Our customers pack food and household goods, and still stack cartons by hand at the end of their lines.
We need a palletizing robot arm cell that takes over this work, complete with its gripper, conveyors, pallet supply and controls.

1. The arm carries 110 kg, gripper included, at 2.4 m from its turning axis. Its tool face follows ISO 9409-1-125-6-M10.
2. Cartons measure 450 x 305 x 305 mm and weigh 12 kg. Single items of that size may later weigh 50 kg.
3. Two plant conveyors deliver the cartons end first, 590 mm above the floor. The cell stacks 400 an hour.
4. Pallets measure 1,000 x 1,200 x 150 mm and weigh 18 kg. A load is four layers of eight cartons, and may overhang the pallet by 20 mm a side.
5. Stacking goes on while pallets are changed. Three finished loads can wait for the fork truck.
6. A hoist brings empty pallets in stacks of eight. The cell feeds them in by itself.
7. Loss of power or air must not drop a load.
8. People and trucks approach from all sides, without opening gates. ISO 10218-2 applies. A bay of 13 x 14 m can be kept clear, with 4.0 m of headroom.
9. The crane on site lifts 1,100 kg.
10. The cell works indoors at 5 to 45 °C, in carton dust, on three-phase 400 V, 32 A, and air at 6 bar.
11. We plan 300 cells a year, at a works cost of 90,000 euros each.
12. The maker is a machine builder with its own steel fabrication. It won't pay for dies or permanent moulds, and must buy any heat treatment of castings from the foundry.

# The design

**Getting 110 kg out to 2.4 m**

1. *Heights.* A held carton's underside hangs 610 mm below the tool face. Between picking at 590 mm and clearing the fourth layer, the tool face works from about 1,200 to 2,670 mm, and the wrist pivot 251.5 mm higher. I put the arm's base at 1,360 mm, so the shoulder stands at 2,103 mm, near the middle of that band.

2. *Arm lengths.* The lower arm is 945 mm and the upper arm 1,025 mm. At 155° between them they span 1,923 mm. With 260 mm at the shoulder and 220 mm at the wrist, reach is 2,403 mm.

3. *Four axes and levelling rods.* A gantry would need about 4 m of travel to cover both pallets, and its columns would stand in the trucks' way. A six-axis arm needs two more servo drives. Cartons only need turning about a vertical axis, so parallelogram rods keep the wrist level.

4. *Elbow driven from the turret.* A motor and reducer at the elbow weigh about 68 kg and add 68 × 9.81 × 0.945 = 630 N m to the shoulder. Instead, a 401 mm crank on the turret pulls the upper arm's tail through a rod.

5. *Drives.* Masses of the links are estimates.

| Axis | Needed | Available |
|---|---|---|
| 1 | 1,190 kg m² to accelerate | 5,000 N m peak: 4.2 rad/s² |
| 2 | 220 × 9.81 × 0.945 + 100 × 9.81 × 0.47 = 2,500 N m, plus the rods' share | 21.5 × 185 × 0.8 = 3,180, rated 3,150 |
| 3 | 155 × 9.81 × 1.025 = 1,560 N m, plus the upper arm's own share | rated 3,150 |
| 4 | about 6 kg m², no weight | rated 170 N m: 28 rad/s² |

One type of 4.5 kW motor serves axes 1 to 3, which saves variants and cost. The shoulder reducers are rated at 3,700 N m. Each shoulder brake holds 28 × 185 = 5,180 N m.

6. *Links.* Base, turret, arms, crank and rods are ductile iron, sand-cast over cores: patterns are affordable at 300 a year, dies are ruled out. Elbow plate and wrist housing ride far out, so they are A356 aluminium. Their peak stress is estimated at just over 100 MPa, so I order them in T6, with a proof stress of 180 MPa. Their fatigue strength at 400 lifts an hour isn't shown, and must be worked out before release. The plate's bearing seats are 0.07 mm tight, as aluminium loses 0.03 mm of grip at 45 °C.

7. *Pivots.* Each has two taper roller bearings, a ground spacer and seals, and is clamped by a locking nut. The lower levelling rod bows round the shoulder gearbox. At its knee, 124 mm off the pivots' line, every 10 kN of pull gives 1.24 kN m, so the section there is 52 × 50 mm.

**Holding a carton from below**

8. *Fingers.* Side clamps at friction 0.3 would squeeze a 50 kg item with 1,640 N at 2 g. Suction would hang it from its lid. Instead, a comb of ten 12 mm fingers reaches under it. The six under a carton dip into gaps of 26 mm beside the pick rollers. A fixed frame 12 mm thick enters the 22 mm gap between cartons, and a second frame strips the carton off as the fingers swing out.

9. *Jaw force.* A 50 kg item and the hold-down's 483 N ask about 154 N m at rest. The cylinder gives 3,016 × 0.110 = 332 N m. Its end lock holds 550 N m, against an estimated 380 with 60 kg in the fastest swing.

**Keeping pallets moving**

10. *Two stacking places* lie in front of and behind the arm. Two more conveyor sections in front and one behind hold finished loads.

11. *Empty pallets.* The arm could fetch them, but its gripper is made for 305 mm cartons. A magazine therefore holds the stack on two forks while a lift takes pallets down singly. Eight weigh 1,413 N; the lift gives 3,016 N at 6 bar. Two chains bring each pallet under the arm, where a roller table rises 40 mm and sends it either way.

12. *Air for two-position moves.* Jaw, pushers, forks, lift and roller table need only end positions or a few stops. Air cylinders cost less than servo axes. If the air failed, the lift could sink with a stack of eight, so a pilot-operated check valve is screwed into its cylinder's lower port. It has a pilot valve of its own, as the lift's valve shuts both ports when it stops and would trap the air that holds the check valve open. Stack and moving parts weigh 158 kg: 158 × 9.81 / 5,027 = 0.31 N/mm², so 3.1 bar of trapped air carries them. The check valve is rated for 10 bar.

**Guarding without gates**

13. *Scanners instead of a fence.* A fence would need openings for two infeeds, the hoist and the trucks. Five safety scanners watch the floor instead. Axis 1 stops in 1,190 × 2.53 / (28 × 140) = 0.77 s on its brake, 0.94 s with all delays. The safety distance is 1,600 × 0.94 + 1,156 + 150 = 2,810 mm. Added to 2,940 mm for arm and open jaw, this gives 5,750 mm; the field is 5,800 mm. The 50 mm left are worth only 0.03 s, and the masses are estimates: if the measured stop is longer, axis 1 must turn more slowly. Reset, start and an emergency stop stand outside it.

**Cables through a turning base**

14. The harness rises on axis 1 from a clamp on the table to the turret, over 902 mm. At 165° it twists 183° a metre; the cables are rated for 360°. A long loop at the wrist takes the turns of axis 4.

**Making**

- Castings: sand-cast with 3 mm of stock, then bored with the second seat clocked from the first.
- Pivot shafts: turned 42CrMo4. Spacers: turned, then ground to each bearing pair.
- Stand, magazine and conveyor frames: sawn S235 tube, welded and painted. The robot's seats are machined after welding.
- Rails and cabinets: laser-cut, folded sheet. One pallet rail serves both sides.
- Gripper: aluminium plate and bar; fingers of bent, tempered steel.
- Bought: motors, reducers, bearings, seals, cylinders, valves, rollers, chains, scanners, electrical devices.

**Assembly and service**

1. Join turret, waist reducer and base.
2. Lower the lower arm and crank between the cheeks; push in the shoulder reducers from outside.
3. Fit the motors, whose brakes hold the links, then upper arm, rods and wrist.
4. Add harness and covers, fill with oil, and zero the axes with pins.
5. On site, level the cross conveyor, lower the stand over it and anchor it. Bolt on the arm, feeding its cable loop through, and close the deck clamps with axis 1 centred.
6. Fit gripper, scanners, conveyors, both tunnels, magazine and cabinets.
7. Teach the fields and measure the stopping time.

Drive chains and the two long pallet chains are tensioned in slots at the motors' feet and the tail axles; the short loops between rollers have no adjustment. Guarded buttons release each arm brake by hand.

**Check against the brief**

1. Payload and reach: met by calculation, 110 kg and 2,403 mm. Tool face: met, M10 threads on a 125 mm circle round an 80 mm pilot.
2. Items of 50 kg: met for arm and gripper, as the gripper weighs about 50 kg and leaves 60. To be tested at the pushers: at friction 0.3 such an item takes 147 of their 160 N. If they stall, their 2 bar regulators must be set higher.
3. Infeed height 590 mm: met. Rate: to be tested; planned moves take about 7 s of the 9 s allowed. That leaves 400 × 2 = 800 s an hour for stops, or 64 s for each of 12.5 loads. Can the buyer's trucks and hoist keep to that, resets included?
4. Four layers of eight: met, with 15.5 mm overhang at each end. Most of it comes from the gaps for the gripper.
5. Pallet change at the arm and three waiting loads: met. Stacking stops while the truck collects loads.
6. Stacks of eight: met; there is height for nine.
7. Power or air loss: for arm, jaw and pallet lift, brakes, end lock and check valve suffice by calculation; to be tested.
8. Bay: met, fields cover 11.6 x 12.4 m. Headroom: met, 3.61 m for the arm; a stack of eight lifted over the magazine reaches 3.43 m, which leaves 0.57 m for hook and slings. Does the buyer's hoist manage with that? ISO 10218-2: not met until both tunnels are in place; then to be tested on site.
9. Crane: met, the arm weighs 925 kg and the stand about 770 kg.
10. Supply: met, 7.5 kW of √3 × 400 × 32 = 22 kVA, and no cylinder needs over 6 bar. Temperature and dust: to be tested.
11. Cost: not costed; the sum against 90,000 euros is due before release. The shared motor, four axes, air cylinders and tube frames serve it.
12. Tooling: met, no casting dies or permanent moulds. T6 is bought from the foundry.

Still open: the cell stops whenever a truck or person is in the field, and is then reset and started by hand. If the buyer wants stacking to go on meanwhile, the waiting places must move out of the field. Plant conveyors need a tunnel at its edge. The cell must include both tunnels, as someone on a conveyor passes above the scanners' plane; their length and opening have to be worked out. The flange may tilt by 0.2° at the far row (estimate), which shifts the fixed frame's lower edge, 806 mm under the wrist pivot, by 806 × 0.0035 = 2.8 mm, of 5 mm free on each side. Stand and magazine lie within reach, so the controller's work zones keep the arm off them.

**A way in over the scanners**

The model that follows doesn't have the tunnels yet. They hold up its release.

design.py (build123d, millimetres) builds the pieces and their assembly, and ends with product, the parts list, where each made piece names the folder of its shop programs. Part 1 of 9:

FILE: design.py
"""Four-axis palletizing robot, 110 kg at 2.4 m, with its finger gripper, stand, conveyors, pallet magazine and cabinets."""

import math
from bisect import bisect
from collections import namedtuple
from contextlib import contextmanager
from functools import cache
from itertools import accumulate

from build123d import *


# Base and turret are drawn with x forward, y left and z up from the base face.
# The links are drawn from the side, with x forward or along the link, y up and z to the robot's right.


def polar(radius, degrees):
    return radius * math.cos(math.radians(degrees)), radius * math.sin(math.radians(degrees))


def circle_of(pcd, count, first=0):
    return tuple(polar(pcd / 2, first + 360 * k / count) for k in range(count))


def corners_of(x, y, centre=(0, 0)):
    return tuple((centre[0] + i * x, centre[1] + j * y) for i, j in ((1, 1), (-1, 1), (-1, -1), (1, -1)))


# ---- Axes
BASE_FACE = 1360  # above the floor
SHOULDER = (260, 742.5)  # axes 2 and 3, from axis 1 and the base face
LOWER_ARM = 945
UPPER_ARM = 1025
TOOL_FACE = (220, -251.5)  # from the wrist pivot
TAIL = (-400, -30)  # drive rod's pivot, from the elbow; the crank repeats it
REAR_LINK = (-280, 80)  # lower levelling rod's pivots, from shoulder and elbow
FRONT_LINK = (230, 168)  # upper levelling rod's pivots, from elbow and wrist
CRANK, CRANK_ANGLE = math.hypot(*TAIL), math.degrees(math.atan2(TAIL[1], TAIL[0]))
AXIS_1, AXIS_2, AXIS_3, AXIS_4 = 6, -3, 0, -6

# ---- Shop sizes
STOCK = 3  # on the machined faces of castings
DRAFT = 2
LEAN = math.tan(math.radians(DRAFT))
LEAD_IN = 1
FIT, GRIP, BALL_GRIP = 0.02, 0.04, 0.02  # a locating fit's clearance, off the shaft; the interference of a roller and of a ball bearing's seat
ALUMINIUM_GRIP = 0.07  # a seat in aluminium loses 0.03 at 45 C
PITCH = {3: 0.5, 4: 0.7, 5: 0.8, 6: 1, 8: 1.25, 10: 1.5, 12: 1.75, 16: 2, 20: 2.5, 24: 3}
CLEAR = {3: 3.4, 4: 4.5, 5: 5.5, 6: 6.6, 8: 9, 10: 11, 12: 13.5, 16: 17.5, 20: 22, 24: 25}
TAP_DRILL = {3: 2.5, 4: 3.3, 5: 4.2, 6: 5, 8: 6.8, 10: 8.5, 12: 10.2, 16: 14, 20: 17.5, 24: 21}
DRILL_POINT = 140

# ---- Pivot bearings (ISO 355), with their seals (DIN 3760) and slotted nuts with a locking insert (GUK)
Rollers = namedtuple("Rollers", "d count angle lean apex reach corner")  # their size and number, and the cone that they run on
Bearing = namedtuple("Bearing", "name bore od width cone cup shoulder land seal thread nut_d nut_width grams rollers")
ROD_BEARING = Bearing("32008", 40, 68, 19, 19, 14.5, 60, 50, 8, 35, 50, 11, (89, 181), Rollers(6.6, 22, 13.856, 12.358, -114.304, 126.157, 1))
ARM_BEARING = Bearing("30210", 50, 90, 21.75, 20, 17, 80, 65, 10, 45, 62, 13, (178, 362), Rollers(9.4, 20, 15.996, 14.12, -127.99, 143.474, 1.5))
FINE_PITCH = 1.5
SEAL_GAP, SEAL_OVERSIZE = 2, 0.3  # between a bearing and its seal; of a seal's rubber coat, ISO 6194
SEAL_RAMP = (2, 3.5)  # the lead-in that opens a seal's lip: height and length, DIN 3760
SPACER_PLAY, SPACER_FACE = 3, 7  # across a spacer: under the eye's shoulder, which centres it, and over its bore at the faces
SIDE_GAP = 3  # between an eye and the ear beside it
ROD_EYE_R, ROD_EYE = 46, 32  # radius and half width
ROD_FORK = 60  # half width over the ears of crank and tail
ELBOW_EYE_R, ELBOW_EYE, ELBOW_FORK = 68, 58, 95
WRIST_EYE_R, WRIST_EYE, WRIST_FORK = 58, 40, 70
EAR_IN, EAR_OUT = 115, 150  # the cheeks, and the ears that carry the levelling rods
LEVEL_PLANE = EAR_OUT + SIDE_GAP + ROD_EYE
PLATE_PLANE = ELBOW_FORK + SIDE_GAP + WRIST_EYE
PLATE_HUB_R, PLATE_HUB_OUT = 62, 190

# ---- Cycloidal reducers: z runs from the output face to the motor
Reducer = namedtuple("Reducer", "name ratio body flange flange_z case_z length carrier bore crank pinion case_holes case_m out_holes out_m motor_z")
WAIST_GEAR = Reducer("hollow cycloidal reducer, 3,100 N m, 140:1", 140, 350, 410, (50, 85), (7, 105), 108, 290, 82, 100, 20,
                     circle_of(382, 16, 11.25), 12, tuple(polar(115, 120 * k + a) for k in range(3) for a in (-22, 0, 22)), 16, 182)
ARM_GEAR = Reducer("cycloidal reducer, 3,700 N m, 185:1", 185, 252, 300, (52, 85), (4, 93), 112, 205, 0, 54, 14,
                   circle_of(277, 12, 15), 12, tuple(polar(80, 120 * k + a) for k in range(3) for a in (-18, 0, 18)), 16, 170)
WRIST_GEAR = Reducer("cycloidal reducer, 410 N m, 56:1", 56, 124, 160, (10, 28), (3, 58), 62, 96, 0, 27, 8,
                     circle_of(143, 8, 22.5), 8, tuple(polar(30, 120 * k + a) for k in range(3) for a in (-22, 22)), 8, 135)
WAIST_PILOT, ARM_PILOT, WRIST_PILOT, PILOT_DEPTH = 100, 80, 32, 4
DRAIN_ANGLE, DRAIN_Z, DRAIN_D = 16, 196, 8
DRAIN_PORT = polar(133, DRAIN_ANGLE)  # the waist's oil leaves through its carrier into the base
CARRIER_SEALS = {  # O-rings in the carriers' faces, by bore and place: round the cable tube and the drain, and on both sides of the through screws
    WAIST_GEAR: {"Tube O-ring": (86, (0, 0, PILOT_DEPTH)), "Drain O-ring": (12, (*DRAIN_PORT, 0))},
    ARM_GEAR: {"Inner hub O-ring": (90, (0, 0, 0)), "Outer hub O-ring": (186, (0, 0, 0))},
    WRIST_GEAR: {},
}
PLUG_D, PLUG_LENGTH = 16, 10  # taper plug DIN 906 M16x1.5, which needs no sealing face

# ---- Servo motors: z runs from the mounting face to the rear cover
Motor = namedtuple("Motor", "name size length pilot holes m shaft shaft_length tip grams")  # tip: the thread in the shaft's end
MAIN_MOTOR = Motor("AC servo motor 4.5 kW 400 V 11 A, 21.5 N m, 3,800 rpm at most, 180 flange, with 24 V brake of 28 N m and resolver", 180, 230, 114.3, circle_of(200, 4, 45), 12, 35, 34, 8, 25000)
WRIST_MOTOR = Motor("AC servo motor 1.5 kW 400 V 4 A, 3.8 N m, 15 N m peak, 4,500 rpm at most, 90 flange, with 24 V brake of 6 N m and resolver", 90, 175, 80, circle_of(100, 4, 45), 6, 19, 34, 5, 5200)
MOTOR_PILOT_DEPTH = 5

# ---- Zeroing: a pin through a pair of holes sets each axis, well within one turn of its motor; axis 4 takes a gauge with two pins
ZERO_PIN, ZERO_POSE = 8, {1: 0, 2: 65, 3: 0, 4: 0}
ZERO_AT, ZERO_R = (205, 104), {2: 175, 3: 195}  # through the turret's floor into the base; through the cheeks into lower arm and crank

# ---- Dampers and harness clamps
DAMPERS = {"Shoulder damper": (70, 30, 12), "Damper": (50, 12, 8)}  # diameter, height and stud; each gives a little over half its height
CLAMP_BORES, CLAMP_STAND, CLAMP_FOOT, CLAMP_EARS = {"Arm clamp": 30, "Lead clamp": 22}, 26, (20, 52, 8), ((0, 20), (0, -20))
CLAMP_WALL, CLAMP_SPOT = 17, 8  # under the screws' heads, and how far above them the spot faces begin

# ---- Base
BASE_HALF, BASE_REAR = 360, 640  # with the connector plate, the footprint is 1,007 x 720
BASE_RIM, FOOT_TOP, BASE_SHOULDER, BASE_TOP, BASE_DECK = 6, 45, 175, 215, 175
BASE_WALL, BASE_NECK_R, BASE_SLOPE = 17, 178, 14
BASE_BOLTS = corners_of(312, 238) + corners_of(238, 312)
BASE_SLEEVES = ((282, 282), (-282, -282))
SLEEVE_D, SLEEVE_GRIP, SLEEVE_LAND = 25, 0.02, 8  # the shanks are m6. One guide pin is round; the other is relieved to two lands, so that their distance may stray
BOX_HALF, BOX_TOP = 150, 185  # the connector box at the rear
HATCH_X, HATCH = -490, (190, 190)
HATCH_SCREWS = corners_of(110, 110, (HATCH_X, 0)) + ((HATCH_X, 110), (HATCH_X, -110))
PORT, PORT_Z, PORT_WALL = (220, 104), 92, 22
PORT_SCREWS = corners_of(124, 66) + ((0, 66), (0, -66))
STOP_R, STOP_Z, STOP_BLOCK, STOP_FOOT = 256, 232, (100, 42, 70), (130, 28)  # the buffers' place, the block that carries them, and its foot, which the pin passes over
STOP_SCREWS, STOP_DOWELS, STOP_DOWEL, STOP_SPOT, STOP_BED = corners_of(38, 48), ((-25, 0), (25, 0)), 20, 2, 40  # the heads' spot faces, and the base's thickness there
STOP_PIN_D, STOP_PIN_TOP, STOP_PIN_END, STOP_PIN_SEAT = 40, 383, 217, 60  # in a runaway the pin bends at 8 kN m, takes the arm's 3.8 kJ in 27 degrees of the 50 that it can, and is renewed
BASE_HOLDER, BASE_HOLDER_BORE, HARNESS_Z = (-STOP_R, 0), 64, 85  # under the stop block's bed; it takes the harness's weight off the plugs
EARTH_STUDS, BOX_FLOOR, EARTH_SEAT = ((-500, -70), (-500, -35)), 18, 19  # their bosses are spot-faced and stay bare
TUBE_D, TUBE_BORE, TUBE_COLLAR = 80, 70, 8  # the cable tube

# ---- Turret
TURRET_R, TURRET_TOP, TURRET_FLOOR, TURRET_BELLY = 215, 380, 415, 335
TURRET_SEAT = BASE_TOP + WAIST_GEAR.flange_z[1]
OIL_ROOM_R, OIL_ROOM_TOP = 171, 360
MOTOR_1_R, MOTOR_1_ANGLE = 165, 108
CENTRE_BEARING = (90, 115, 13)  # ball bearing 6818 of the waist's centre gear
MOTOR_1 = polar(MOTOR_1_R, MOTOR_1_ANGLE)
MOTOR_1_FACE = BASE_TOP + WAIST_GEAR.motor_z
MOTOR_1_PAD, MOTOR_1_PAD_AT = (180, 186), (MOTOR_1[0] - 4, MOTOR_1[1])  # it stops short of the left cheek, to leave room for the cutter
TURRET_FILLERS = ((-135, 15), (-100, -100), (35, -90))  # oil in, air out and level
HUB_FACE = 110  # the shoulder reducers' output faces
CHEEK_BOSS_R, CHEEK_SEAT = 162, HUB_FACE + ARM_GEAR.flange_z[0]
CHEEK_SLOT, CHEEK_SLOT_SIZE = (215, 450), (145, 44)
CHEEK_HOLES = (((422, 845), 25), ((305, 520), 20), ((110, 520), 12))  # place and diameter: for lifting and lashing
HAUNCHES, HAUNCH_TOP, BLEND = ((88, 132, 22), (294, 326, 36)), 620, 14  # inside each cheek, on both sides of its slot: from and to x, and depth at the floor
SHOULDER_LUG_AT, SHOULDER_LUG_END = (105, 66), 28  # inside the left cheek: a damper's place along the lower arm and to the left, and where its lug ends
SHOULDER_LUGS = (((-55, 40), ((404, 560, 20), (336, 400), (302, 400), (330, 520, 150))),  # each face's ends from its damper, and the outline behind it; the front one stands on the floor
                 ((-60, 50), ((54, 750, 10), (54, 660, 30), (104, 585, 20), (156, 650, 20))))
LUG_RELIEF = 152  # kept free over the cable tube's seal, for the tools that bore its seat
SHOULDER_OVERRUN = ((86, 1), (-42, -1))  # the lugs, forward and back: the lower arm meets their dampers just beyond its range
TURRET_PIVOT = (SHOULDER[0] + REAR_LINK[0], SHOULDER[1] + REAR_LINK[1])
COVER_FLANGE, COVER_R, COVER_WALL, COVER_RIM = 18, 124, 16, 32  # the rim keeps the motor's screws out of the oil
COVER_PLUGS = ((0, 102), (0, -102))

# ---- Lower arm and crank. Rows: x along, y from and to, z from and to, fullness, parting
HUB_R, HUB_WALL, ARM_HUB_END, CRANK_HUB_END = 112, 44, 44, 48
HUB_BEARING, HUB_RACE, HUB_ROOM = (55, 100, 31), 45, 72  # sealed spherical roller bearing BS2-2211-2RS between the two hubs, by which both cheeks carry the arm; its race's radius, and the room behind it
STUB_SEAT, STUB_COLLAR, CRANK_CORE = (50, 50), (66, 3), 42  # the bearing's stub in the crank, with their lengths, and the hole that is cored for it
STOP_PADS, STOP_PAD = (40, 148, 93), 102  # flats for the dampers on the lower arm's front and back: from and to along it, half their distance, and their reach to the left
LOWER_WALL = 18
LOWER_ROWS = ((10, -92, 92, -96, 38, 4, 0), (140, -90, 90, -94, 41, 5, 0), (260, -82, 82, -84, 45, 5, 0), (450, -74, 72, -70, 58, 5, 0),
              (650, -73, 71, -62, 60, 5, 0), (810, -74, 74, -56, 56, 5, 0), (LOWER_ARM - 8, -58, 58, -51, 51, 4, 0))
LOWER_WINDOW, LOWER_WINDOW_SIZE = 540, (230, 70)
LOWER_EXIT, LOWER_EXIT_SIZE = 805, (100, 60)  # the harness leaves at the front
ARM_BUFFERS, ARM_LUG = (315, 360), 98  # along the arm, and the height of their lug
TAIL_LUG = (690, 73)  # its damper meets the upper arm's tail as the arm stretches: along the arm, and its height
LOWER_CLAMP_AT = (230, -84)  # the screws' seat on the left side
SLACK_COIL = (290, 730, 2, 38, 26)  # the harness winds from and to, so many turns, so high and wide: it gives the elbow 150 and takes it back
LINER = (3, 20, 53)  # in the exit: its wall, its length, and where it begins
FOLD_STOP, FOLD_STOP_AT = 24.5, (185, 11)  # the crank's damper meets a pad on the lower arm's back: the angle between the arms, and its place along that arm and to the right
FOLD_LUG = ((295, 4, 8), (295, 45, 8), (195, 55, 8))  # behind that damper, it runs into the crank's fork
CRANK_THROAT = 18  # the corner of the fork's floor, which the drive rod clears with the tail's damper squeezed
CRANK_PARTING = 54
CRANK_ROWS = ((10, -88, 88, 50, 100, 4), (120, -70, 70, 50, 97, 5), (230, -54, 54, 49, 90, 5), (320, -48, 48, 44, 70, 5), (CRANK, -42, 42, 42, 59, 5))

# ---- Upper arm
UPPER_ROWS = ((TAIL[0] + 4, -68, 8, -55, 55, 5, 0), (-300, -46, 34, -56, 56, 5, 0), (-200, -8, 70, -71, 71, 5, 0), (-100, -20, 122, -85, 85, 5, 0),
              (0, -48, 143, -89, 89, 5, 0), (100, -26, 146, -86, 86, 5, 0), (210, -2, 141, -72, 72, 4.5, 0), (330, 4, 133, -57, 57, 4, 0),
              (520, -12, 113, -52, 52, 4, 0), (760, -36, 82, -47, 47, 4, 0), (900, -50, 62, -42, 42, 4, 0), (UPPER_ARM - 6, -50, 50, -35, 35, 4, 0))
UPPER_ROOM = ((-250, -8, 28, -42, 42, 4, 0), (-180, 6, 64, -52, 52, 4, 0), (-100, 10, 110, -56, 56, 4, 0), (0, 20, 132, -57, 57, 4, 0),
              (100, 16, 135, -57, 57, 4, 0), (210, 12, 130, -54, 54, 4, 0), (330, 15, 122, -46, 46, 4, 0), (520, -1, 102, -42, 42, 4, 0),
              (760, -25, 71, -36, 36, 4, 0), (952, -39, 45, -29, 29, 4, 0))
UPPER_SLOTS = (((105, 104), 170, 34, 0), ((640, 42), 170, 38, -7), ((890, 10), 105, 34, -7))  # centre, length, width, slope
UPPER_MOUTH = (-207, 210)  # where its floor begins again
UPPER_CLAMPS_AT = ((250, 70, 64), (770, 22, 45))  # the screws' seats on the right side
FOLD, STRETCH = 20, 157  # the least and the greatest angle between the arms that the forks leave room for
TAIL_THROAT = (17, -16)  # the floor of the tail's fork, from the pivot's level: near the rod's eye and at its far end

# ---- Rods
DRIVE_ROD_ROWS = ((8, -36, 36, -28, 28, 3, 0), (70, -26, 26, -25, 25, 3, 0), (170, -22, 22, -23, 23, 2.6, 0), (LOWER_ARM - 170, -22, 22, -23, 23, 2.6, 0),
                  (LOWER_ARM - 70, -26, 26, -25, 25, 3, 0), (LOWER_ARM - 8, -36, 36, -28, 28, 3, 0))
# The lower rod bends under its pull, so it is wide and full along its bow
LOWER_ROD_ROWS = ((8, -28, 36, -26, 26, 3, 0), (75, 12, 62, -21, 21, 3, 0), (190, 72, 126, -22, 29, 4, 0),
                  (280, 98, 150, -21, 29, 4, 0),  # the knee clears the shoulder gearbox until the front damper has stopped the arm
                  (430, 72, 120, -24, 28, 4, 0), (620, 52, 96, -26, 26, 4, 0), (790, 40, 84, -25, 25, 4, 0), (875, 8, 56, -21, 21, 3, 0), (LOWER_ARM - 8, -28, 36, -26, 26, 3, 0))
UPPER_ROD_ROWS = ((8, -34, 34, -26, 26, 3, 0), (75, -23, 23, -20, 20, 3, 0), (200, -18, 18, -16, 16, 2.6, 0), (UPPER_ARM - 200, -18, 18, -16, 16, 2.6, 0),
                  (UPPER_ARM - 75, -23, 23, -20, 20, 3, 0), (UPPER_ARM - 8, -34, 34, -26, 26, 3, 0))
ROD_CLAMPS = 78  # from each eye: holes that hold a rod on the mill

# ---- Wrist
WRIST_OUT = -230  # the reducer's output face
POT_R, POT_FOOT_R, POT_MOUTH = 112, 92, 70  # the mouth is cored for the motor's pilot
POT_TOP, POT_FOOT = WRIST_OUT + WRIST_GEAR.motor_z, WRIST_OUT + WRIST_GEAR.flange_z[1]
NECK_SLOPE = -42
NECK_ROWS = ((0, -52, 52, -65, 65, 6, 0), (70, -50, 50, -66, 66, 6, 0), (140, -51, 51, -69, 69, 5, 0), (222, -44, 44, -70, 70, 4, 0))
NECK_ROOM = ((62, -32, 20, -41, 41, 4, 0), (110, -35, 20, -48, 48, 4, 0), (152, -35, 10, -50, 50, 4, 0))
POST_ROWS = ((-175, -26, 26, 72, 100, 4, 86), (-130, -40, 40, 72, 132, 4, 96), (-90, -41, 41, 79, 146, 4, 106), (0, -36, 36, 92, 147, 4, 118), (95, -33, 33, 103, 147, 4, 125),
             (FRONT_LINK[1] - 4, -34, 34, 117, 146, 4, 131))  # it is deep toward the right side, where the rod bends it
STRUT_FOOT, STRUT_SLOPE = (88, -78), 59
STRUT_ROWS = ((0, -20, 20, 46, 68, 3), (75, -18, 18, 58, 88, 3), (165, -17, 17, 87, 121, 3), (265, -16, 16, 114, 141, 3))
HOSE_BOSS = (FRONT_LINK[0], 118, 100)
WRIST_FILLER = (67, 0)  # in front of the motor; the oil leaves through the carrier
FLANGE_D, FLANGE_PILOT, FLANGE_PILOT_DEPTH, FLANGE_PCD = 160, 80, 6, 125  # ISO 9409-1-125-6-M10
FLANGE_HOLES, FLANGE_DOWEL = circle_of(FLANGE_PCD, 6), polar(FLANGE_PCD / 2, 30)
FLANGE_THICK = WRIST_OUT - TOOL_FACE[1]
CARRIER_DOWELS = (polar(39, 120), polar(39, 240))  # they take axis 4's torque into the flange

# ---- Sheet covers and boards
SHEET, GASKET_SHEET, GASKET = 3, 5, 4  # the gaskets as cut and as squeezed; they keep out drips, and the base drains through its open underside
HATCH_SIZE, PORT_PLATE = (244, 244), (272, 156)
POWER_INLET, SIGNAL_INLETS, AIR_INLET = (70, 0), ((-5, 22), (-60, 22)), (-32, -28)
INLET_THREADS = {"power": 40, "signal": 25, "air": 16}
BOARD, STANDOFF, STANDOFF_THREAD = 1.6, 12, 4
MEASURING_BOARD, MEASURING_AT = (70, 120), (-52, -26)
BRAKE_BOARD, BRAKE_AT = (50, 130), (22, 0)
BOARD_MARGIN = 5
BATTERY, BATTERY_AT, BATTERY_SCREWS, BATTERY_LUG = (52, 34, 20), (-50, 66), ((-32, 0), (32, 0)), 2
BUTTON_D, BUTTONS = 16, tuple((72, 36 * (k - 1.5)) for k in range(4))
BUTTON_GUARD, GUARD_THICK, GUARD_BORE, BUTTON_GUARD_SCREWS = (42, 172), 10, 22, ((72, 77), (72, -77))  # the buttons lie sunk in it
PLATE_EARTH, TOOTHED_WASHER = (18, -34), 0.7
HARNESS_HOLDER, HARNESS_BORE, HOLDER_STAND = (150, 28), 36, 30
MOTOR_HOLDERS = {1: (-173, 48), 2: (150, 78), 3: (150, -78)}  # on the turret, for the leads of the three main motors

# ---- Gripper: x forward, z up from the tool face
ADAPTER, ADAPTER_FLANGE, ADAPTER_NECK, ADAPTER_BORE, ADAPTER_SPIGOT = 95, 16, 90, 40, 56
ADAPTER_HOLES = circle_of(FLANGE_PCD, 6, 30)
DECK, DECK_THICK = (380, 480), 15
DECK_UNDER = -ADAPTER - DECK_THICK
BLOCK_HEIGHT, BLOCK_WIDTH, BLOCK_BOLTS, BLOCK_X, BLOCK_GRUB, BLOCK_FOOT = 36.5, 23, 105, 165, 14.8, (140, 38, 15)  # pillow block UCP205
JAW_Y, JAW_Z, SWING_D, SWING_LENGTH = 160, DECK_UNDER - BLOCK_HEIGHT, 25, 380  # the one jaw is on the right, and is drawn half a turn round
# Both frames stand still. The fixed frame on the left goes down between two cartons; the fingers swing out under the side frame, which strips the carton off them
FIXED_Y, SIDE_Y, FIXED_BLOCK_X, SIDE_BLOCK_X = 150, 162, 110, 75  # their inner faces, and the blocks that they hang on
FRAME_BLOCK, FRAME_BLOCK_SCREWS, FRAME_SCREWS = (70, 40, 72), corners_of(22, 10), corners_of(22, 16, (0, -42))  # a block's length, thickness and reach under the shaft; its screws to deck and frame
FRAME, FRAME_THICK, FRAME_TOP, FRAME_LEAD_IN = (700, 420), 12, 12, (4, 30)  # the lower edge's bevel: depth and angle
FRAME_RIDGE, FRAME_EAVES, FRAME_NOTCH = 175, 135, (120, 105)
FRAME_SLOT, FRAME_SLOT_PITCH, FRAME_FIRST_SLOT = (110, 34), (133, 60), 178
FRAME_GABLES, SIDE_STEP = {"Fixed frame": 208, "Side frame": 240}, (112, -15, -40)  # where the gable's window begins; the side frame's top passes under the shaft, and further out under arms and bearings
ARM_X, ARM_THICK, ARM_HUB, ARM_LEG, SET_SCREW = 130, 20, 32, (16, 66), (8, 20)  # the jaw's two arms go down outside the side frame, the one with the lever under the carton's middle
BAR, BAR_LENGTH, BAR_TOP, BAR_SCREWS = (ARM_LEG[1] - ARM_LEG[0], 25), 720, -384, (-14, 14)
CHAIN_PITCH, CHAIN_TEETH, CHAIN_SLACK, PICK_LINKS = 12.7, 13, 0.15, 25  # the conveyors' chain 08B; a pick roller's loop has one cranked link


def chain_centres(links, teeth=CHAIN_TEETH):
    return (links - teeth) / 2 * CHAIN_PITCH - CHAIN_SLACK


FINGERS, FINGER_PITCH, FINGER_D, FINGER_DROP, FINGER_REACH, FINGER_BEND = 10, chain_centres(PICK_LINKS), 12, 85, 229, 32  # they pass between the pick rollers, and 44 past the carton's middle
FINGER_PLACES = tuple((k - (FINGERS - 1) / 2) * FINGER_PITCH for k in range(FINGERS))
FINGER_OUT, FINGER_PIN, FINGER_PIN_AT = 29, (5, 50), 8  # their roots, outward from the shaft; a spring pin holds each near its end, where it isn't bent
LEVER_PIN, LEVER_EYE, LEVER_WINDOW = (25, 110), 22, (26, 100)  # the cylinder shuts the jaw with 330 N m and its end lock holds 550; 60 kg and the hold-down ask 260 in the lift and 380 in the fastest swing
CYLINDER_LENGTH, CYLINDER_STROKE, CYLINDER_Z = 400, 50, JAW_Z + LEVER_PIN[1]
Clevis = namedtuple("Clevis", "pin width gap thread bush")  # its pin is a shoulder screw with that thread, and runs in bushes of that outside and length
REAR_CLEVIS, ROD_CLEVIS, CLEVIS_PLAY = Clevis(16, 90, 50, 12, (18, 20)), Clevis(20, 40, ARM_THICK, 16, (23, 20)), 0.2  # ISO 15552 MP2 and ISO 8140, for bore 80
ANCHOR_Y, ANCHOR_SIZE, ANCHOR_SCREWS = JAW_Y + LEVER_PIN[0] - CYLINDER_LENGTH, (REAR_CLEVIS.gap, 40), corners_of(15, 11)
Guided = namedtuple("Guided", "width depth bore rod guide pitch yoke")  # guided air cylinders
LIGHT, HEAVY, GUIDED_ENDS = Guided(112, 44, 32, 16, 12, 78, 12), Guided(200, 92, 80, 25, 25, 140, 25), 40  # a body is so much longer than its stroke
PRESS_STROKE, PRESS_SCREWS = 75, corners_of(44, 12)
PAD, PAD_THICK, PAD_SCREWS = (460, 180), 5, corners_of(24, 13)
SHELF, SHELF_X, SHELF_THICK = (150, 120), -245, 4
SHELF_SCREWS, VALVE_SCREWS, VALVE_X = ((-180, 45), (-180, -45)), ((0, 48), (0, -48)), -262
BRACKET_Y, BRACKET_WIDTH, BRACKET_TOE, BRACKET_LEAN, BRACKET_SLOPE = -80, 90, 148, 45, 125  # the box stands on a slope that leans back over the bracket's foot: its angle and length
BRACKET_SCREWS, BRACKET_HEEL, BRACKET_BEND = ((160, -48), (160, -76)), 183, 4  # the screws come up through the deck beside a pillow block, and the bend begins at the heel
JUNCTION, JUNCTION_AT, JUNCTION_SCREWS, GLAND_D, GLAND = (70, 90, 56), 85, ((0, 30), (0, -30)), 30, 20  # its middle, up the slope; the gland looks down it

# ---- Stand: x across the pallet conveyor, y along it
TABLE_TOP, TABLE_HALF, TABLE_FRONT, TABLE_BACK, DECK_BACK = 885, 850, -550, 1620, 560  # behind the deck, the rear pallet stands between the side beams
TABLE_TUBE, TABLE_BEAM, TUBE_WALL, BEAM_WALL, TABLE_DECK, TABLE_FOOT, PLATE = 120, 100, 5, 8, 12, 230, 15
BRACE_RUN, BRACE_SLOPE, BRACE_INSET = 350, 40, 40  # the knee braces under the side beams
RISER_HALF, RISER_BACK, RISER_TUBE, RISER_PLATE, RISER_SPOT = 450, 450, 100, 30, 1  # its front is flush with the table's
RISER_CLAMPS = circle_of(520, 4)  # holes that hold the plate on the mill
GUSSET, RISER_GUSSET = 10, (80, 130)
# The harness hangs through the riser, turns under the deck and rises on axis 1, where it twists from the deck's clamp to the turret
HARNESS_LOOP, HARNESS_TURN = 160, 810  # between the loop's two legs, and its turn over the floor, within the depth of the table's beams
RISER_SLOT, DECK_SLOT = (280, 120), (250, 90)  # the loop is lowered through both
DECK_CLAMP, DECK_CLAMP_SCREWS = (100, 140, 18), corners_of(35, 58)
DECK_CLAMPS_AT = ((0, 0), (HARNESS_LOOP, 0))  # one on each leg

# ---- Roller conveyors, each drawn from the floor under its middle, with y along it
Conveyor = namedtuple("Conveyor", "length half top rail sunk legs beams roller axle rollers links guard cover lip_holes")
CONVEYORS = {  # sunk: the axles under the rail's top; beams: the lower beams' heights; links: of the loop from one roller to the next
    "Pallet": Conveyor(1520, 600, 545, 115, 45, (-640, -195, 640), (60, 120), 76, 20, 11, 34, (505, 288), (1420, 105), (250, 470, 600)),
    "Pick": Conveyor(1266, 400, 610, 100, 45, (-515, 515), (120,), 50, 12, 15, PICK_LINKS, (420, 293), (1170, 90), (25, 115, 260, 380, 560)),
}
TRANSFER_STROKE = 40  # the roller table between the cross conveyor's chains rises so far, to the level of the pallet line
TRANSFER = CONVEYORS["Pallet"]._replace(length=880, top=CONVEYORS["Pallet"].top - TRANSFER_STROKE, legs=(-200, 200), rollers=7, cover=(880, 105), lip_holes=(120, 300))
ROLLER_MOTOR = 260  # the length of the gearmotor in its middle roller
AXLE_FLATS, AXLE_SLOT_PLAY = 14, 0.3  # across both ends of that roller's axle; a slot in each rail takes the motor's torque by them
ROLLER_BEDS = {**CONVEYORS, "Transfer": TRANSFER}
Guide = namedtuple("Guide", "height length middle screws")
SIDE_GUIDES = {"Pallet guide": Guide(80, 1480, 0, (-470, 470)), "Transfer guide": Guide(80, 860, 0, (-300, 300)),
               "Pick guide": Guide(120, 440, 410, (260, 560)), "Pick fence": Guide(120, 800, 230, (-25, 560))}
RAIL_SHEET, RAIL_LIP, RAIL_FOOT = 4, 40, 90  # the side rail's thickness and flanges
LEG, LEG_WALL, LEG_PLATE, LEG_CLEAR, LEG_INSET = 60, 4, 20, 150, 60
LOOP_ROWS, DRIVE_CHAIN, CHAIN, SPROCKET_R = (18, 40), 62, 12, 21  # the chains' places from the rail's outside; each wraps half of both its sprockets
DRIVE_ROLLER, DRIVE_LINKS, MOTOR_DROP = 1, 46, 178
MOTOR_LEAD = math.sqrt(chain_centres(DRIVE_LINKS) ** 2 - MOTOR_DROP ** 2)  # the gearmotor stands so far along from its roller
MOTOR_HEIGHT, MOTOR_PLATE, MOTOR_FEET, MOTOR_SLIDE = 90, (220, 495, 10), corners_of(45, 70), 15  # it slides each way in slots, which takes up a link and more
GUARD_SHEET, GUARD_SCREWS = 2, (45, 245)  # under the rail
COVER_WIDTH, COVER_NOTCH = 76, 48  # the chain cover's skirt, from the rail's outside, and its notches for the rollers' hubs
ISOLATOR, ISOLATOR_LUG, ISOLATOR_SCREWS = (70, 100, 45), 4, (45, 165)  # the screws, under the rail
TERMINAL_BOX, TERMINAL_AT, TERMINAL_GLAND = (90, 50, 80), (140, 88), 12  # on the gearmotor
GUIDE_WIDTH, GUIDE_ANGLE, GUIDE_SCREW = 25, (70, 5, 80), 30  # the bracket's leg, wall and length
GUIDE_MITRE = 60  # both ends of a pallet guide lead the pallet in
CLINCH_HOLE = 8.7  # for a self-clinching nut M6
END_BEAM, END_WALL, END_PLATE, END_SCREWS = 40, 6, (40, 76, 12), ((0, 22), (0, -22))
END_COVER_LIP, END_COVER_SCREWS = 16, corners_of(560, 22)  # a folded cover closes each end of the pallet line
LEG_HOLES, LEG_HOLE = ((10, 45), (10, 95)), 9  # in a pallet leg's front and back: from its middle, and over its lower end
PALLET_STOP = (20, 30, 900)  # on the line's two end beams; it stands 26 over the rollers
CARTON_STOP, STOP_WING, STOP_SILL = (290, 235, 10), (410, 465), 80  # its middle is narrower than the shut gripper; the jaw swings through the gap between it and the wing
STRIP, STRIP_TOE = (160, 40, 4), 15
EYE_BRACKET = (115, 40, 90)  # on the pick conveyors it is folded down beside the rail: length, width and depth
EYE, EYE_AT, EYE_SCREWS, EYE_BEAM = (40, 20, 30), 60, ((-12, 0), (12, 0)), 22  # from the bracket's screw and underside
EYE_SLANT, EYE_KNUCKLE, EYE_FOOT = 35, 30, 8  # the pallet line's eyes look up over the guide at the edge of a pallet's deck, which has no openings
INNER_EYE_AT, INNER_EYES = 55, (chain_centres(CONVEYORS["Pallet"].links) / 2, -735)  # in a rail, from its outside and along it: they look up between the rollers at the outer runner
PUSHER_AT, PUSHER_STROKE, PUSHER_PLATE = (-25, 115), 320, (270, 120, 8)  # between two of the lip's holes
PUSHER_MOUNT, PUSHER_TOE, PUSHER_SCREWS, PUSHER_SCREWS_AT = (260, 180, 10), 30, (26, 65), 200  # the threads, from the cylinder's rear end
PUSHER_VALVE_AT, PUSHER_VALVE_SCREWS = 90, 68
UPPER_BEAM, UPPER_BEAM_TOP, UPPER_BEAM_START = 40, 440, -125  # it carries the valve, and ends on a post behind the chain guard
PUSHER_VALVE_HOLES = ((PUSHER_VALVE_SCREWS, 0), (-PUSHER_VALVE_SCREWS, 0))
SEAT_X, SEAT_TOP = 180, 365  # a spare motor seat on the first section's front beam
LINE_START, LINE_PITCH, REAR_START = -4650, 1530, 1620  # the middles of the first section in front of the table and of the first behind it
Section = namedtuple("Section", "drive guides eyes end inner", defaults=((),))  # the drive's side, the guides by side, the stop at its -y end, and the eye in the other rail
BOTH_GUIDES = {-1: "Pallet guide", 1: "Pallet guide"}
# Each inner eye at an end sees a load that waits at the stop; the other two stop a pallet by its edge where the robot stacks it. A fork truck takes a load from the side that has no guide.
FRONT_LINE = (Section(-1, {-1: "Pallet guide"}, (600,), "Pallet stop", INNER_EYES[:1]), Section(1, BOTH_GUIDES, (-250, 600), None), Section(1, BOTH_GUIDES, (-250, 600), None, INNER_EYES[1:]))
REAR_LINE = (Section(-1, BOTH_GUIDES, (-600, 250), None, (-INNER_EYES[1],)), Section(-1, {1: "Pallet guide"}, (600,), "Pallet stop", INNER_EYES[:1]))  # drawn half a turn round
TRANSFER_SECTION = Section(-1, {-1: "Transfer guide"}, (120,), None)  # its guide stops the pallet that comes in on the chains
# The pusher squares a carton against the fence at the first eye, and clamps the next one there when the last eye sees the first, which runs on alone to the stop.
PICK_SECTION = Section(-1, {-1: "Pick guide", 1: "Pick fence"}, (-115, -380, -560), "Carton stop")
PICK_X, PICK_Y = -1950, (-290, 1100)

# ---- Cross conveyor: two chains carry an empty pallet along x, from the magazine to the roller table under the robot. Drawn from the floor under that table's middle
CROSS_Y, CROSS_START, CROSS_END, CROSS_LEGS = 240, -1110, 2530, (-1030, -670, 710)  # the side plates meet on the third pair of legs; a fourth carries the magazine's lift
CROSS_HALF, CROSS_TOP, CROSS_SIDE = 525, 515, (150, 8)  # the side plates' inner faces, their top, and their depth and thickness
CROSS_LEG, CROSS_LEG_TOP, CAP, CROSS_TIE_TOP, CROSS_BEAM, CROSS_BEAM_TOP = 80, 400, 5, 253, 100, 285  # the chains return over the legs' caps
TRACK, TRACK_TOP, TRACK_SHORT = (40, 60), 511, 70  # the chains run on two tubes, which end so far from the shafts
CROSS_TEETH, CROSS_SPROCKET_R, SPROCKET_HUB, CROSS_LINKS, HEAD_LINKS = 25, 46, (50, 30), 566, 48
HEAD_X, HEAD_D, HEAD_LENGTH, HEAD_SLOT, HEAD_CHAIN_Y = -1000, 30, 1150, 36, -430  # the head shaft is laid into two slots, and its drive chain runs inside the near legs
FLANGE_BEARING, FLANGE_BOLTS, FLANGE_RING = (148, 80, 14, 31), ((58.5, 0), (-58.5, 0)), (44, 2, 40, 35)  # UCFL206: length, width, flange and height; its ring's outside, ends and grub screw
FLANGE_HOLE = 16  # UCFL206: its bolt holes, each bridged by a washer
TAIL_SLIDE = 20  # each tail sprocket slides both ways in a slot, which tensions its chain
BRIDGE, BRIDGE_X, BRIDGE_ROLLERS, BRIDGE_ROLLER, BRIDGE_AXLE = (410, 75, 8), 435, (130, 380), 50, 14  # two arms with idle rollers span the gap to the front line; the rollers' places from the side plate
POP_UP_X, POP_UP_SEAT, POP_UP_SCREWS = 330, (220, 110, 15), corners_of(85, 30)  # a guided cylinder on each side lifts the roller table
TRANSFER_BED, TRANSFER_WINDOWS = (1140, 460, 15), ((0, (400, 340)), (-455, (60, 300)), (455, (60, 300)))

# ---- Pallet magazine and loads
MAGAZINE, MAGAZINE_AT, MAGAZINE_TOP, MAGAZINE_SHELF, MAGAZINE_COLLAR = (1400, 1470), (2025, CROSS_Y), 2080, 840, (40, 150)
MAGAZINE_GUIDE, MAGAZINE_GUIDE_AT, MAGAZINE_GUIDE_END, MAGAZINE_BRACE = (100, 60), 140, 970, 520  # a guide hangs inside each side and ends over the fork; a third stands behind
FUNNEL, FUNNEL_X, FUNNEL_THROAT, FUNNEL_RAMP = (80, 110), 430, 606, 50  # four plates on the shelf bring each pallet within 6 of the middle as it sinks
# A hoist lowers the stack in from above, and it hangs on two forks. A lift takes it off them and sinks by one pallet, the forks catch the next one, and the lift sets the lowest on the chains
CYLINDER_PLATE, CYLINDER_PLATE_SCREWS = (200, 230, 15), ((48, 140), (-48, 140), (48, 195), (-48, 195))  # from its welded end
LIFT_PLATE, LIFT_TOP, LIFT_STROKE, LIFT_SCREWS, LIFT_SUNK = (600, 280, 12), 510, 340, corners_of(70, 25), 7
FORK, FORK_TINES, FORK_STROKE, FORK_SCREWS, FORK_REAR = (480, 155, 10), (150, 108), 80, ((-60, 0), (0, 0), (60, 0)), 802  # the cylinder's rear end, from the middle; drawn back, the tines end behind the guides
DISPENSER_VALVES = {"lift": -20, "fork": 380, "pilot": 180}  # along the brace's outside
# A check valve in the lift's lower port keeps the stack up without air: its thread G3/8 (diameter, pitch, length), its body, its pilot port (along it, and how far it stands out), and its place across the cylinder and over its rear end
CHECK_THREAD, CHECK_VALVE, CHECK_PILOT, CHECK_AT = (16.66, 1.337, 10), (20, 34), (22, 20), (DISPENSER_VALVES["lift"] - 12, 15)
PALLET, PALLET_BOARD, PALLET_BLOCK = (1000, 1200, 150), 25, 140
CARTON, CARTON_GAP = (450, 305, 305), (4, 22)  # the gaps at the ends, and at the sides, where the fixed frame goes down with 10 to spare
STACKS = (("front load", -1730, (8, 8, 8, 2)), ("rear load", 1485, (6, 5, 3)))  # place along the line, and the cartons of each layer

CABINET_WIDTH, CABINET_DEPTH, CABINET_SHEET, CABINET_LIP, RUNNER = 700, 396, 2, 25, (60, 100)
RUNNER_ANCHORS = 25  # a hole for a floor anchor M12, so far inside each open end of a runner
DOOR_DEPTH, DOOR_GAP, DEVICE_PLATE, DEVICE_PLATE_ENDS = 22, 2, 630, (230, 40)  # the plate that carries the devices: its width, its lower edge's height, and how far it ends under the top
HINGE, HINGE_R, HINGE_NOSE, HINGE_INSET, HINGE_SCREWS = (23, 60, 2.5), 4, 9, 110, ((13, 18), (13, -18))  # a leaf, and its screws from the pin

LATCH_X, LATCH_SQUARE, LATCH_HANDLE, CAM, CAM_PLAY = -295, 8, (22, 120, 16), (45, 20, 3), 0.2
PANEL_THREAD, DOOR_SWING = 22, 110  # buttons and latches are 22 mm devices, IEC 60947-5-1
ENTRY, ENTRY_Y, ENTRY_HOLES, ENTRY_PITCH, ENTRY_BORE, ENTRY_SCREWS = (490, 50, 8), 342, 22, 20, 17, corners_of(235, 17)  # the cables leave through the floor
FAN, FAN_FLANGE, FAN_SCREWS = (120, 38), (146, 6), corners_of(66, 66)
VENT, VENT_PITCH = (10, 110), 18
Device = namedtuple("Device", "size at what finish grams")  # width, height and depth; its middle across and over the floor
Cabinet = namedtuple("Cabinet", "place height latch devices wires")  # wires: from the top of one device to the underside of another, at that x
TERMINALS = Device((450, 50, 50), (0, 270), "terminal strip on a DIN rail, 500 V 32 A, with earth terminals", "#8d9193 plastic", 900)
CABINETS = {
    "Cabinet": Cabinet(Pos(2090, -920) * Rot(0, 0, -90), 1650, 900, {
        "Terminal strip": TERMINALS,
        "Main switch": Device((110, 140, 90), (-235, 520), "lockable main switch and circuit breaker, 400 V 32 A, three poles", "#3c3c40 plastic", 1200),
        "Starter row": Device((410, 160, 130), (70, 520), "nine reversing motor starters with overload relays and brake outputs on a busbar, 400 V 1.6 A", "#8d9193 plastic", 7200),
        "Power supply": Device((60, 125, 110), (-260, 800), "power supply 400 V to 24 V DC 10 A, with fused outputs", "anodised aluminium", 1000),
        "Safety contactors": Device((230, 140, 110), (-80, 800), "two-channel safety relay with two contactors in series, 400 V 25 A", "#d8b31c plastic", 1500),
        "Safety controller": Device((90, 110, 115), (220, 800), "safety controller PL e, 24 V DC 5 W, with eight two-channel inputs, monitored reset, contactor feedback and four safe outputs", "#d8b31c plastic", 500),
        "Cell controller": Device((480, 100, 75), (-50, 1050), "programmable controller, 24 V DC, with 48 inputs, 40 outputs and a fieldbus port", "#3c3c40 plastic", 1600),
    }, (("Terminal strip", "Main switch", -192), ("Main switch", "Power supply", -260), ("Main switch", "Safety contactors", -187), ("Starter row", "Safety contactors", -60),
        ("Terminal strip", "Starter row", 70), ("Power supply", "Cell controller", -260), ("Safety contactors", "Cell controller", -80), ("Starter row", "Cell controller", 120))),
    "Controller": Cabinet(Pos(2730, -1950) * Rot(0, 0, 90), 665, 400, {
        "Terminal strip": TERMINALS,
        "Contactor unit": Device((130, 240, 140), (-225, 470), "robot safety unit with main switch, two motor contactors in series, brake contactor and 24 V 10 A supply", "#d8b31c plastic", 4500),
        "Drive unit": Device((290, 260, 240), (30, 470), "four-axis servo drive unit, 400 V, 3 x 30 A and 12 A peak, with braking resistor", "anodised aluminium", 14000),
        "Robot computer": Device((80, 240, 200), (250, 470), "robot main and axis computer, 24 V DC, with pendant port and fieldbus", "#3c3c40 paint", 3500),
    }, (("Terminal strip", "Contactor unit", -180), ("Terminal strip", "Drive unit", -20), ("Terminal strip", "Drive unit", 80), ("Terminal strip", "Robot computer", 218))),
}
TOUCH_PANEL, TOUCH_BODY, TOUCH_Z, TOUCH_SCREWS = (226, 164, 9), (190, 128, 36), 1350, corners_of(104, 73)
BUTTON_Z, PANEL_BUTTONS = 1160, {"Start button": -90, "Mode switch": 0, "Stop button": 90}
ROOF, ROOF_LIP, ROOF_POST, ROOF_POSTS, EYE_BOLTS = (480, 300), 15, (20, 48), corners_of(200, 110), corners_of(300, 150)  # a hood over the fan
MAINS_AT = (250, 170)  # in the tall cabinet's back
AIR_BOX, AIR_BOXES = 165, {"Upper air box": (440, 650), "Lower air box": (110, 395)}  # on the controller's back: their depth, and their heights from and to
AIR_WINDOWS, CABINET_VENTS = (((560, 182), 551), ((560, 230), 265)), (-300, 20)  # in the controller's back: size and height; in the tall cabinet's: where they begin, and how many
AIR_FANS, AIR_VENTS = (35, 192), {"Upper air box": ((-325, 3), (289, 3)), "Lower air box": ((-285, 5), (-25, 20))}  # across: the fans, and where each row of vents begins, with their number
TOP_RAIL, TOP_RAIL_AT = (335, 50, 25), (-315, 180)
PENDANT_HOOK, HOOK_SCREWS = ((-92, 640, 8), (-92, 545, 8), (-50, 545), (-50, 490, 8), (5, 490, 8), (5, 555, 8), (-30, 555), (-30, 640, 8)), ((-61, 615), (-22, 515))  # from the side's middle, and over the floor
PENDANT, PENDANT_GRIP, PENDANT_AT = (250, 200, 55), (140, 80), (170, 270)  # its grip's length and height

# ---- Signal pillar at the rear line's end, where the fork truck's driver calls a load forward
PILLAR, PILLAR_AT = (100, 1400), (90, 4080)
PILLAR_DEVICES = {
    "Release button": Device((50, 70, 40), (0, 930), "push-button box IP65, 24 V 2 A", "#3c3c40 plastic", 180),
    "Signal lamp": Device((50, 50, 40), (0, 1290), "LED signal lamp IP65, 24 V 2 W", "#8d9193 plastic", 120),
}
DEVICE_LUG = (15, 4)  # the flange beside a device, and its thickness

# ---- Guarding to ISO 10218-2 and ISO 13855: five safety laser scanners watch the floor all round the cell and under its conveyors
FIELD_R, FIELD_MARGIN = 5800, 1200  # their protective field reaches so far from axis 1, and at least so far beyond every conveyor
SCANNERS_AT = ((0, -4300, -90), (0, -2050, -45), (2900, -150, 0), (-850, 2900, 135), (-1850, 950, -45))  # x, y, and the middle of each one's view
SCANNER, SCANNER_FLANGE, SCANNER_SCREWS = (130, 130, 85), (100, 170, 5), corners_of(35, 76)
SCANNER_HEAD, SCANNER_BEAM, SCANNER_PLUG = (50, 60, 140), 102, (16, 20, 55)  # its window's radii and its top; the scan plane; its plug's diameter, length and height
SCANNER_FOOT, SCANNER_ANCHORS = (140, 250, 8), ((0, 105), (0, -105))  # for two floor anchors M10
RESET_PILLAR_AT = (3650, 5700)  # a second pillar, outside the field, on the fork truck's side: the cell is stopped, reset and started from it
RESET_DEVICES = {
    "Operator station": Device((50, 120, 40), PILLAR_DEVICES["Release button"].at,
                               "push-button station IP65, 24 V 2 A: emergency stop with two channels, turn to release; reset button; start button", "#e0b400 plastic", 320),
    "Signal lamp": PILLAR_DEVICES["Signal lamp"],
}
PILLAR_HEADS = {"Release button": ((0, 30, 12),), "Signal lamp": ((0, 30, 12),), "Operator station": ((35, 40, 28), (-5, 28, 12), (-40, 28, 12))}  # over the housing's middle; diameter and height


# ---------------------------------------------------------------- Sketches and lofts

UP, DOWN = (Align.CENTER, Align.CENTER, Align.MIN), (Align.CENTER, Align.CENTER, Align.MAX)


def rectangle(size, radius=0, centre=(0, 0)):
    return [(*c, radius) if radius else c for c in corners_of(size[0] / 2, size[1] / 2, centre)]


def outline(corners, plane=Plane.XY):
    """A sketch through corners (x, y) or (x, y, radius)."""
    with BuildSketch(plane) as sketch:
        with BuildLine():
            Polyline(*[c[:2] for c in corners], close=True)
        make_face()
        for x, y, *radius in corners:
            if radius:
                fillet(sketch.vertices().sort_by_distance((x, y, 0))[0], radius[0])
    return sketch.sketch


def profile(corners):
    """The half section (radius, z) of a round piece."""
    return outline(corners, Plane.XZ)


def turned(corners):
    with BuildPart() as piece:
        revolve(profile(corners), Axis.Z)
    return piece.part


def drum(radius, z0, z1, parting, edge=8):
    """A cast boss along z, with rounded rims and draft away from the parting."""
    low, high = (radius - abs(z - parting) * LEAN for z in (z0, z1))
    waist = [(radius, parting)] if z0 + edge < parting < z1 - edge else []
    return turned([(0, z0), (low, z0, edge), *waist, (high, z1, edge), (0, z1)])


def slab(corners, plane, height, edge=0, taper=DRAFT):
    """A cast wall that rises from a plane with draft; its far rim is rounded."""
    with BuildPart() as wall:
        extrude(outline(corners, plane), height, dir=plane.z_dir, taper=taper)
        if edge:
            fillet(wall.faces().sort_by(Axis(plane.origin, plane.z_dir))[-1].edges(), edge)
    return wall.part


def level(z, way=1, at=(0, 0)):
    """A plane across z that looks up (1) or down (-1)."""
    return Plane((*at, z), x_dir=(1, 0, 0), z_dir=(0, 0, way))


def flank(y, way, at=(0, 0)):
    """A plane across y that looks along +y (1) or -y (-1); at is (x, z)."""
    return Plane((at[0], y, at[1]), x_dir=(1, 0, 0), z_dir=(0, way, 0))


def section(x, y0, y1, z0, z1, power, mid, slope):
    """A link's outline across x: a superellipse whose halves lean in from the parting at mid."""
    y, half, edges = (y0 + y1) / 2, (y1 - y0) / 2, []
    for high in (z1 - mid, z0 - mid):
        lean = min(slope * abs(high), 0.6 * half)
        turns = [k * math.pi / 400 for k in range(401)]
        rise = [abs(math.sin(t)) ** (2 / power) if 0 < k < 400 else 0 for k, t in enumerate(turns)]
        fine = [Vector(x, y + (half - lean * r) * math.copysign(abs(math.cos(t)) ** (2 / power), math.cos(t)), mid + high * r) for t, r in zip(turns, rise)]
        run = [0, *accumulate((b - a).length for a, b in zip(fine, fine[1:]))]
        spots = [(bisect(run, s := run[-1] * k / 12) - 1, s) for k in range(1, 12)]
        points = [fine[0], *(fine[i] + (fine[i + 1] - fine[i]) * ((s - run[i]) / (run[i + 1] - run[i])) for i, s in spots), fine[-1]]
        ways = [Vector(0, -lean, way * high).normalized() * (run[-1] / 12) for way in (1, -1)]
        edges.append(Edge.make_spline(points, ways, parameters=list(range(13)), scale=False))
    return Wire(edges)


def even(rows, count):
    """Rows at even steps, on curves that pass through the given ones and never overshoot them."""
    steps = [b[0] - a[0] for a, b in zip(rows, rows[1:])]
    rates = [[(v - u) / h for u, v in zip(a, b)] for a, b, h in zip(rows, rows[1:], steps)]
    slopes = [rates[0], *([2 * p * q / (p + q) if p * q > 0 else 0 for p, q in zip(a, b)] for a, b in zip(rates, rates[1:])), rates[-1]]
    for i in range(count):
        s, k = i * sum(steps) / (count - 1), 0
        while k < len(steps) - 1 and s > steps[k]:
            s, k = s - steps[k], k + 1
        t, h = s / steps[k], steps[k]
        yield [(1 + 2 * t) * (1 - t) ** 2 * a + t * (1 - t) ** 2 * h * p + t * t * (3 - 2 * t) * b + t * t * (t - 1) * h * q
               for a, b, p, q in zip(rows[k], rows[k + 1], slopes[k], slopes[k + 1])]


@cache
def body(rows, wall=0):
    """A smooth solid along x through rows (x, y0, y1, z0, z1, fullness, parting); with a wall, the room inside it."""
    rows = [(x, y0 + wall, y1 - wall, z0 + wall, z1 - wall, power, mid[0] if mid else (z0 + z1) / 2) for x, y0, y1, z0, z1, power, *mid in rows]
    count = min(max(round((rows[-1][0] - rows[0][0]) / 45), 8), 30)
    return Solid.make_loft([section(*row, LEAN) for row in even(rows, count)])


# ---------------------------------------------------------------- Machined features. Each lies on a plane that looks out of the metal.

Facing = namedtuple("Facing", "plane d hole spots", defaults=(0, ((0, 0),)))  # a flat face, d across or (length, width), round a cored hole
BackFacing = namedtuple("BackFacing", "plane d hole")  # the same inside a fork, cut through the ear's bore
Seat = namedtuple("Seat", "plane d depth cored")  # a bore with a lead-in
Bore = namedtuple("Bore", "plane d depth cored")  # one without
Mouth = namedtuple("Mouth", "plane d")  # the lead-in at the far end of one
Holes = namedtuple("Holes", "plane spots d depth kind fine", defaults=(None,))  # kind: through, blind, flat, reamed, tapped or tapped through; fine: a fine pitch
FACING_HEIGHT = 6


def tap_sizes(holes):
    """The tap drill and the pitch."""
    return (holes.d - holes.fine, holes.fine) if holes.fine else (TAP_DRILL[holes.d], PITCH[holes.d])


def oil_ports(plane, spots, depth, kind="tapped through"):
    return Holes(plane, spots, PLUG_D, depth, kind, FINE_PITCH)


def hole_profile(holes):
    r, depth, point = holes.d / 2, holes.depth, 1 / math.tan(math.radians(DRILL_POINT / 2))
    if holes.kind == "tapped":
        drill, pitch = tap_sizes(holes)
        core, floor = drill / 2, depth + 3 * pitch
        return [(0, 1), (r, 1), (r, -depth), (core, -depth), (core, -floor), (0, -floor - core * point)]
    return [(0, 1), (r, 1), (r, -depth), (0, -depth - 0.6 * r * (holes.kind == "blind"))]


def machine(cuts):
    """Takes the features away from the piece that is being built."""
    for cut in cuts:
        if isinstance(cut, Seat):
            r = cut.d / 2
            tool = turned([(0, 0), (r + LEAD_IN, 0), (r, -LEAD_IN), (r, -cut.depth), (0, -cut.depth)])
        elif isinstance(cut, Bore):
            tool = cored((0, 0), cut.d, -cut.depth, 0)
        elif isinstance(cut, Mouth):
            tool = turned([(0, 0), (cut.d / 2 + LEAD_IN, 0), (cut.d / 2 - LEAD_IN, -2 * LEAD_IN), (0, -2 * LEAD_IN)])
        elif isinstance(cut, Holes):
            tool = turned(hole_profile(cut))
        elif isinstance(cut.d, tuple):
            tool = Pos(-cut.d[0] / 2, -cut.d[1] / 2) * Solid.make_box(*cut.d, FACING_HEIGHT)
        else:
            tool = Solid.make_cylinder(cut.d / 2, FACING_HEIGHT)
        add([cut.plane.location * Pos(spot) * tool for spot in getattr(cut, "spots", [(0, 0)])], mode=Mode.SUBTRACT)


def seat_depth(bearing):
    return bearing.width + SEAL_GAP + bearing.seal


def eye_cuts(at, bearing, half, radius, middle=0, further=0, grip=GRIP, bored=0):
    """An eye for two taper roller bearings, back to back on a shoulder; further lengthens it on the right.
    The shoulder can be bored from the right (1) or the left (-1), together with that seat; the other seat is then centred on it."""
    core = bearing.shoulder - 2 * STOCK * abs(bored)
    for way, more in ((1, further), (-1, 0)):
        plane = level(middle + way * (half + more), way, at)
        yield Facing(plane, 2 * radius + 2, core)
        yield Seat(plane, bearing.od - grip, seat_depth(bearing) + more, core)
        if way == bored:
            yield Bore(plane.offset(-seat_depth(bearing) - more), bearing.shoulder, 2 * (half - seat_depth(bearing)) + 10, core)


def fork_cuts(at, bearing, eye, half, radius):
    """Two ears: the shaft's head slides in the left one, and its nut clamps the bearings against the right one."""
    inside = eye + SIDE_GAP
    for way, d in ((1, bearing.bore), (-1, bearing.land)):
        plane = level(way * half, way, at)
        yield Facing(plane, 2 * radius - 8, d - 8)
        yield Seat(plane, d, half - inside + 2 * STOCK, d - 8)
    yield BackFacing(level(inside, -1, at), bearing.land + 8, bearing.bore)


def ear_cuts(plane_at):
    """An ear for a levelling rod's overhung shaft; plane_at(z, way) gives its faces."""
    yield Facing(plane_at(EAR_OUT, 1), 2 * ROD_EYE_R + 6, ROD_BEARING.bore - 8)
    yield Seat(plane_at(EAR_OUT, 1), ROD_BEARING.bore, EAR_OUT - EAR_IN + 2 * STOCK, ROD_BEARING.bore - 8)
    yield BackFacing(plane_at(EAR_IN, -1), ROD_BEARING.land + 8, ROD_BEARING.bore)


def fork_room(corners, at, bearing, eye):
    """The core between a fork's ears; it leaves a pad on the right ear."""
    inside = eye + SIDE_GAP
    with BuildPart() as room:
        extrude(outline(corners, Plane.XY.offset(-inside)), 2 * inside + 1, dir=(0, 0, 1))
        with Locations((*at, inside - STOCK + 1)):
            Cylinder(bearing.land / 2 + 3, 10, align=UP, mode=Mode.SUBTRACT)
    return room.part


def cored(at, d, z0, z1):
    return Pos(*at, z0) * Solid.make_cylinder(d / 2, z1 - z0)


# ---------------------------------------------------------------- Castings: the skin as cast, the room that cores leave, and the machining

PRINT = 25  # how far a core stands out of the casting


def octagon(flat, diagonal, radius):
    side = diagonal * math.sqrt(2) - flat
    return [(*p, radius) for x, y in ((1, 1), (-1, 1), (-1, -1), (1, -1)) for p in ((x * flat, y * side), (x * side, y * flat))[::x * y]]


def base_pockets(wall):
    """The scoops over the feet and the pockets in three sides, each grown by a wall."""
    for angles, back, half, floor, taper in (((45, 135, 225, 315), 305, 52, FOOT_TOP - 8, -7), ((0, 90, 270), 245, 28, 72, -14)):
        corners = [(back - wall, -half - wall, 14 + wall), (430, -half - wall - 22), (430, half + wall + 22), (back - wall, half + wall, 14 + wall)]
        pocket = slab(corners, Plane.XY.offset(floor - wall), 160, taper=taper)
        yield from (Rot(0, 0, angle) * pocket for angle in angles)
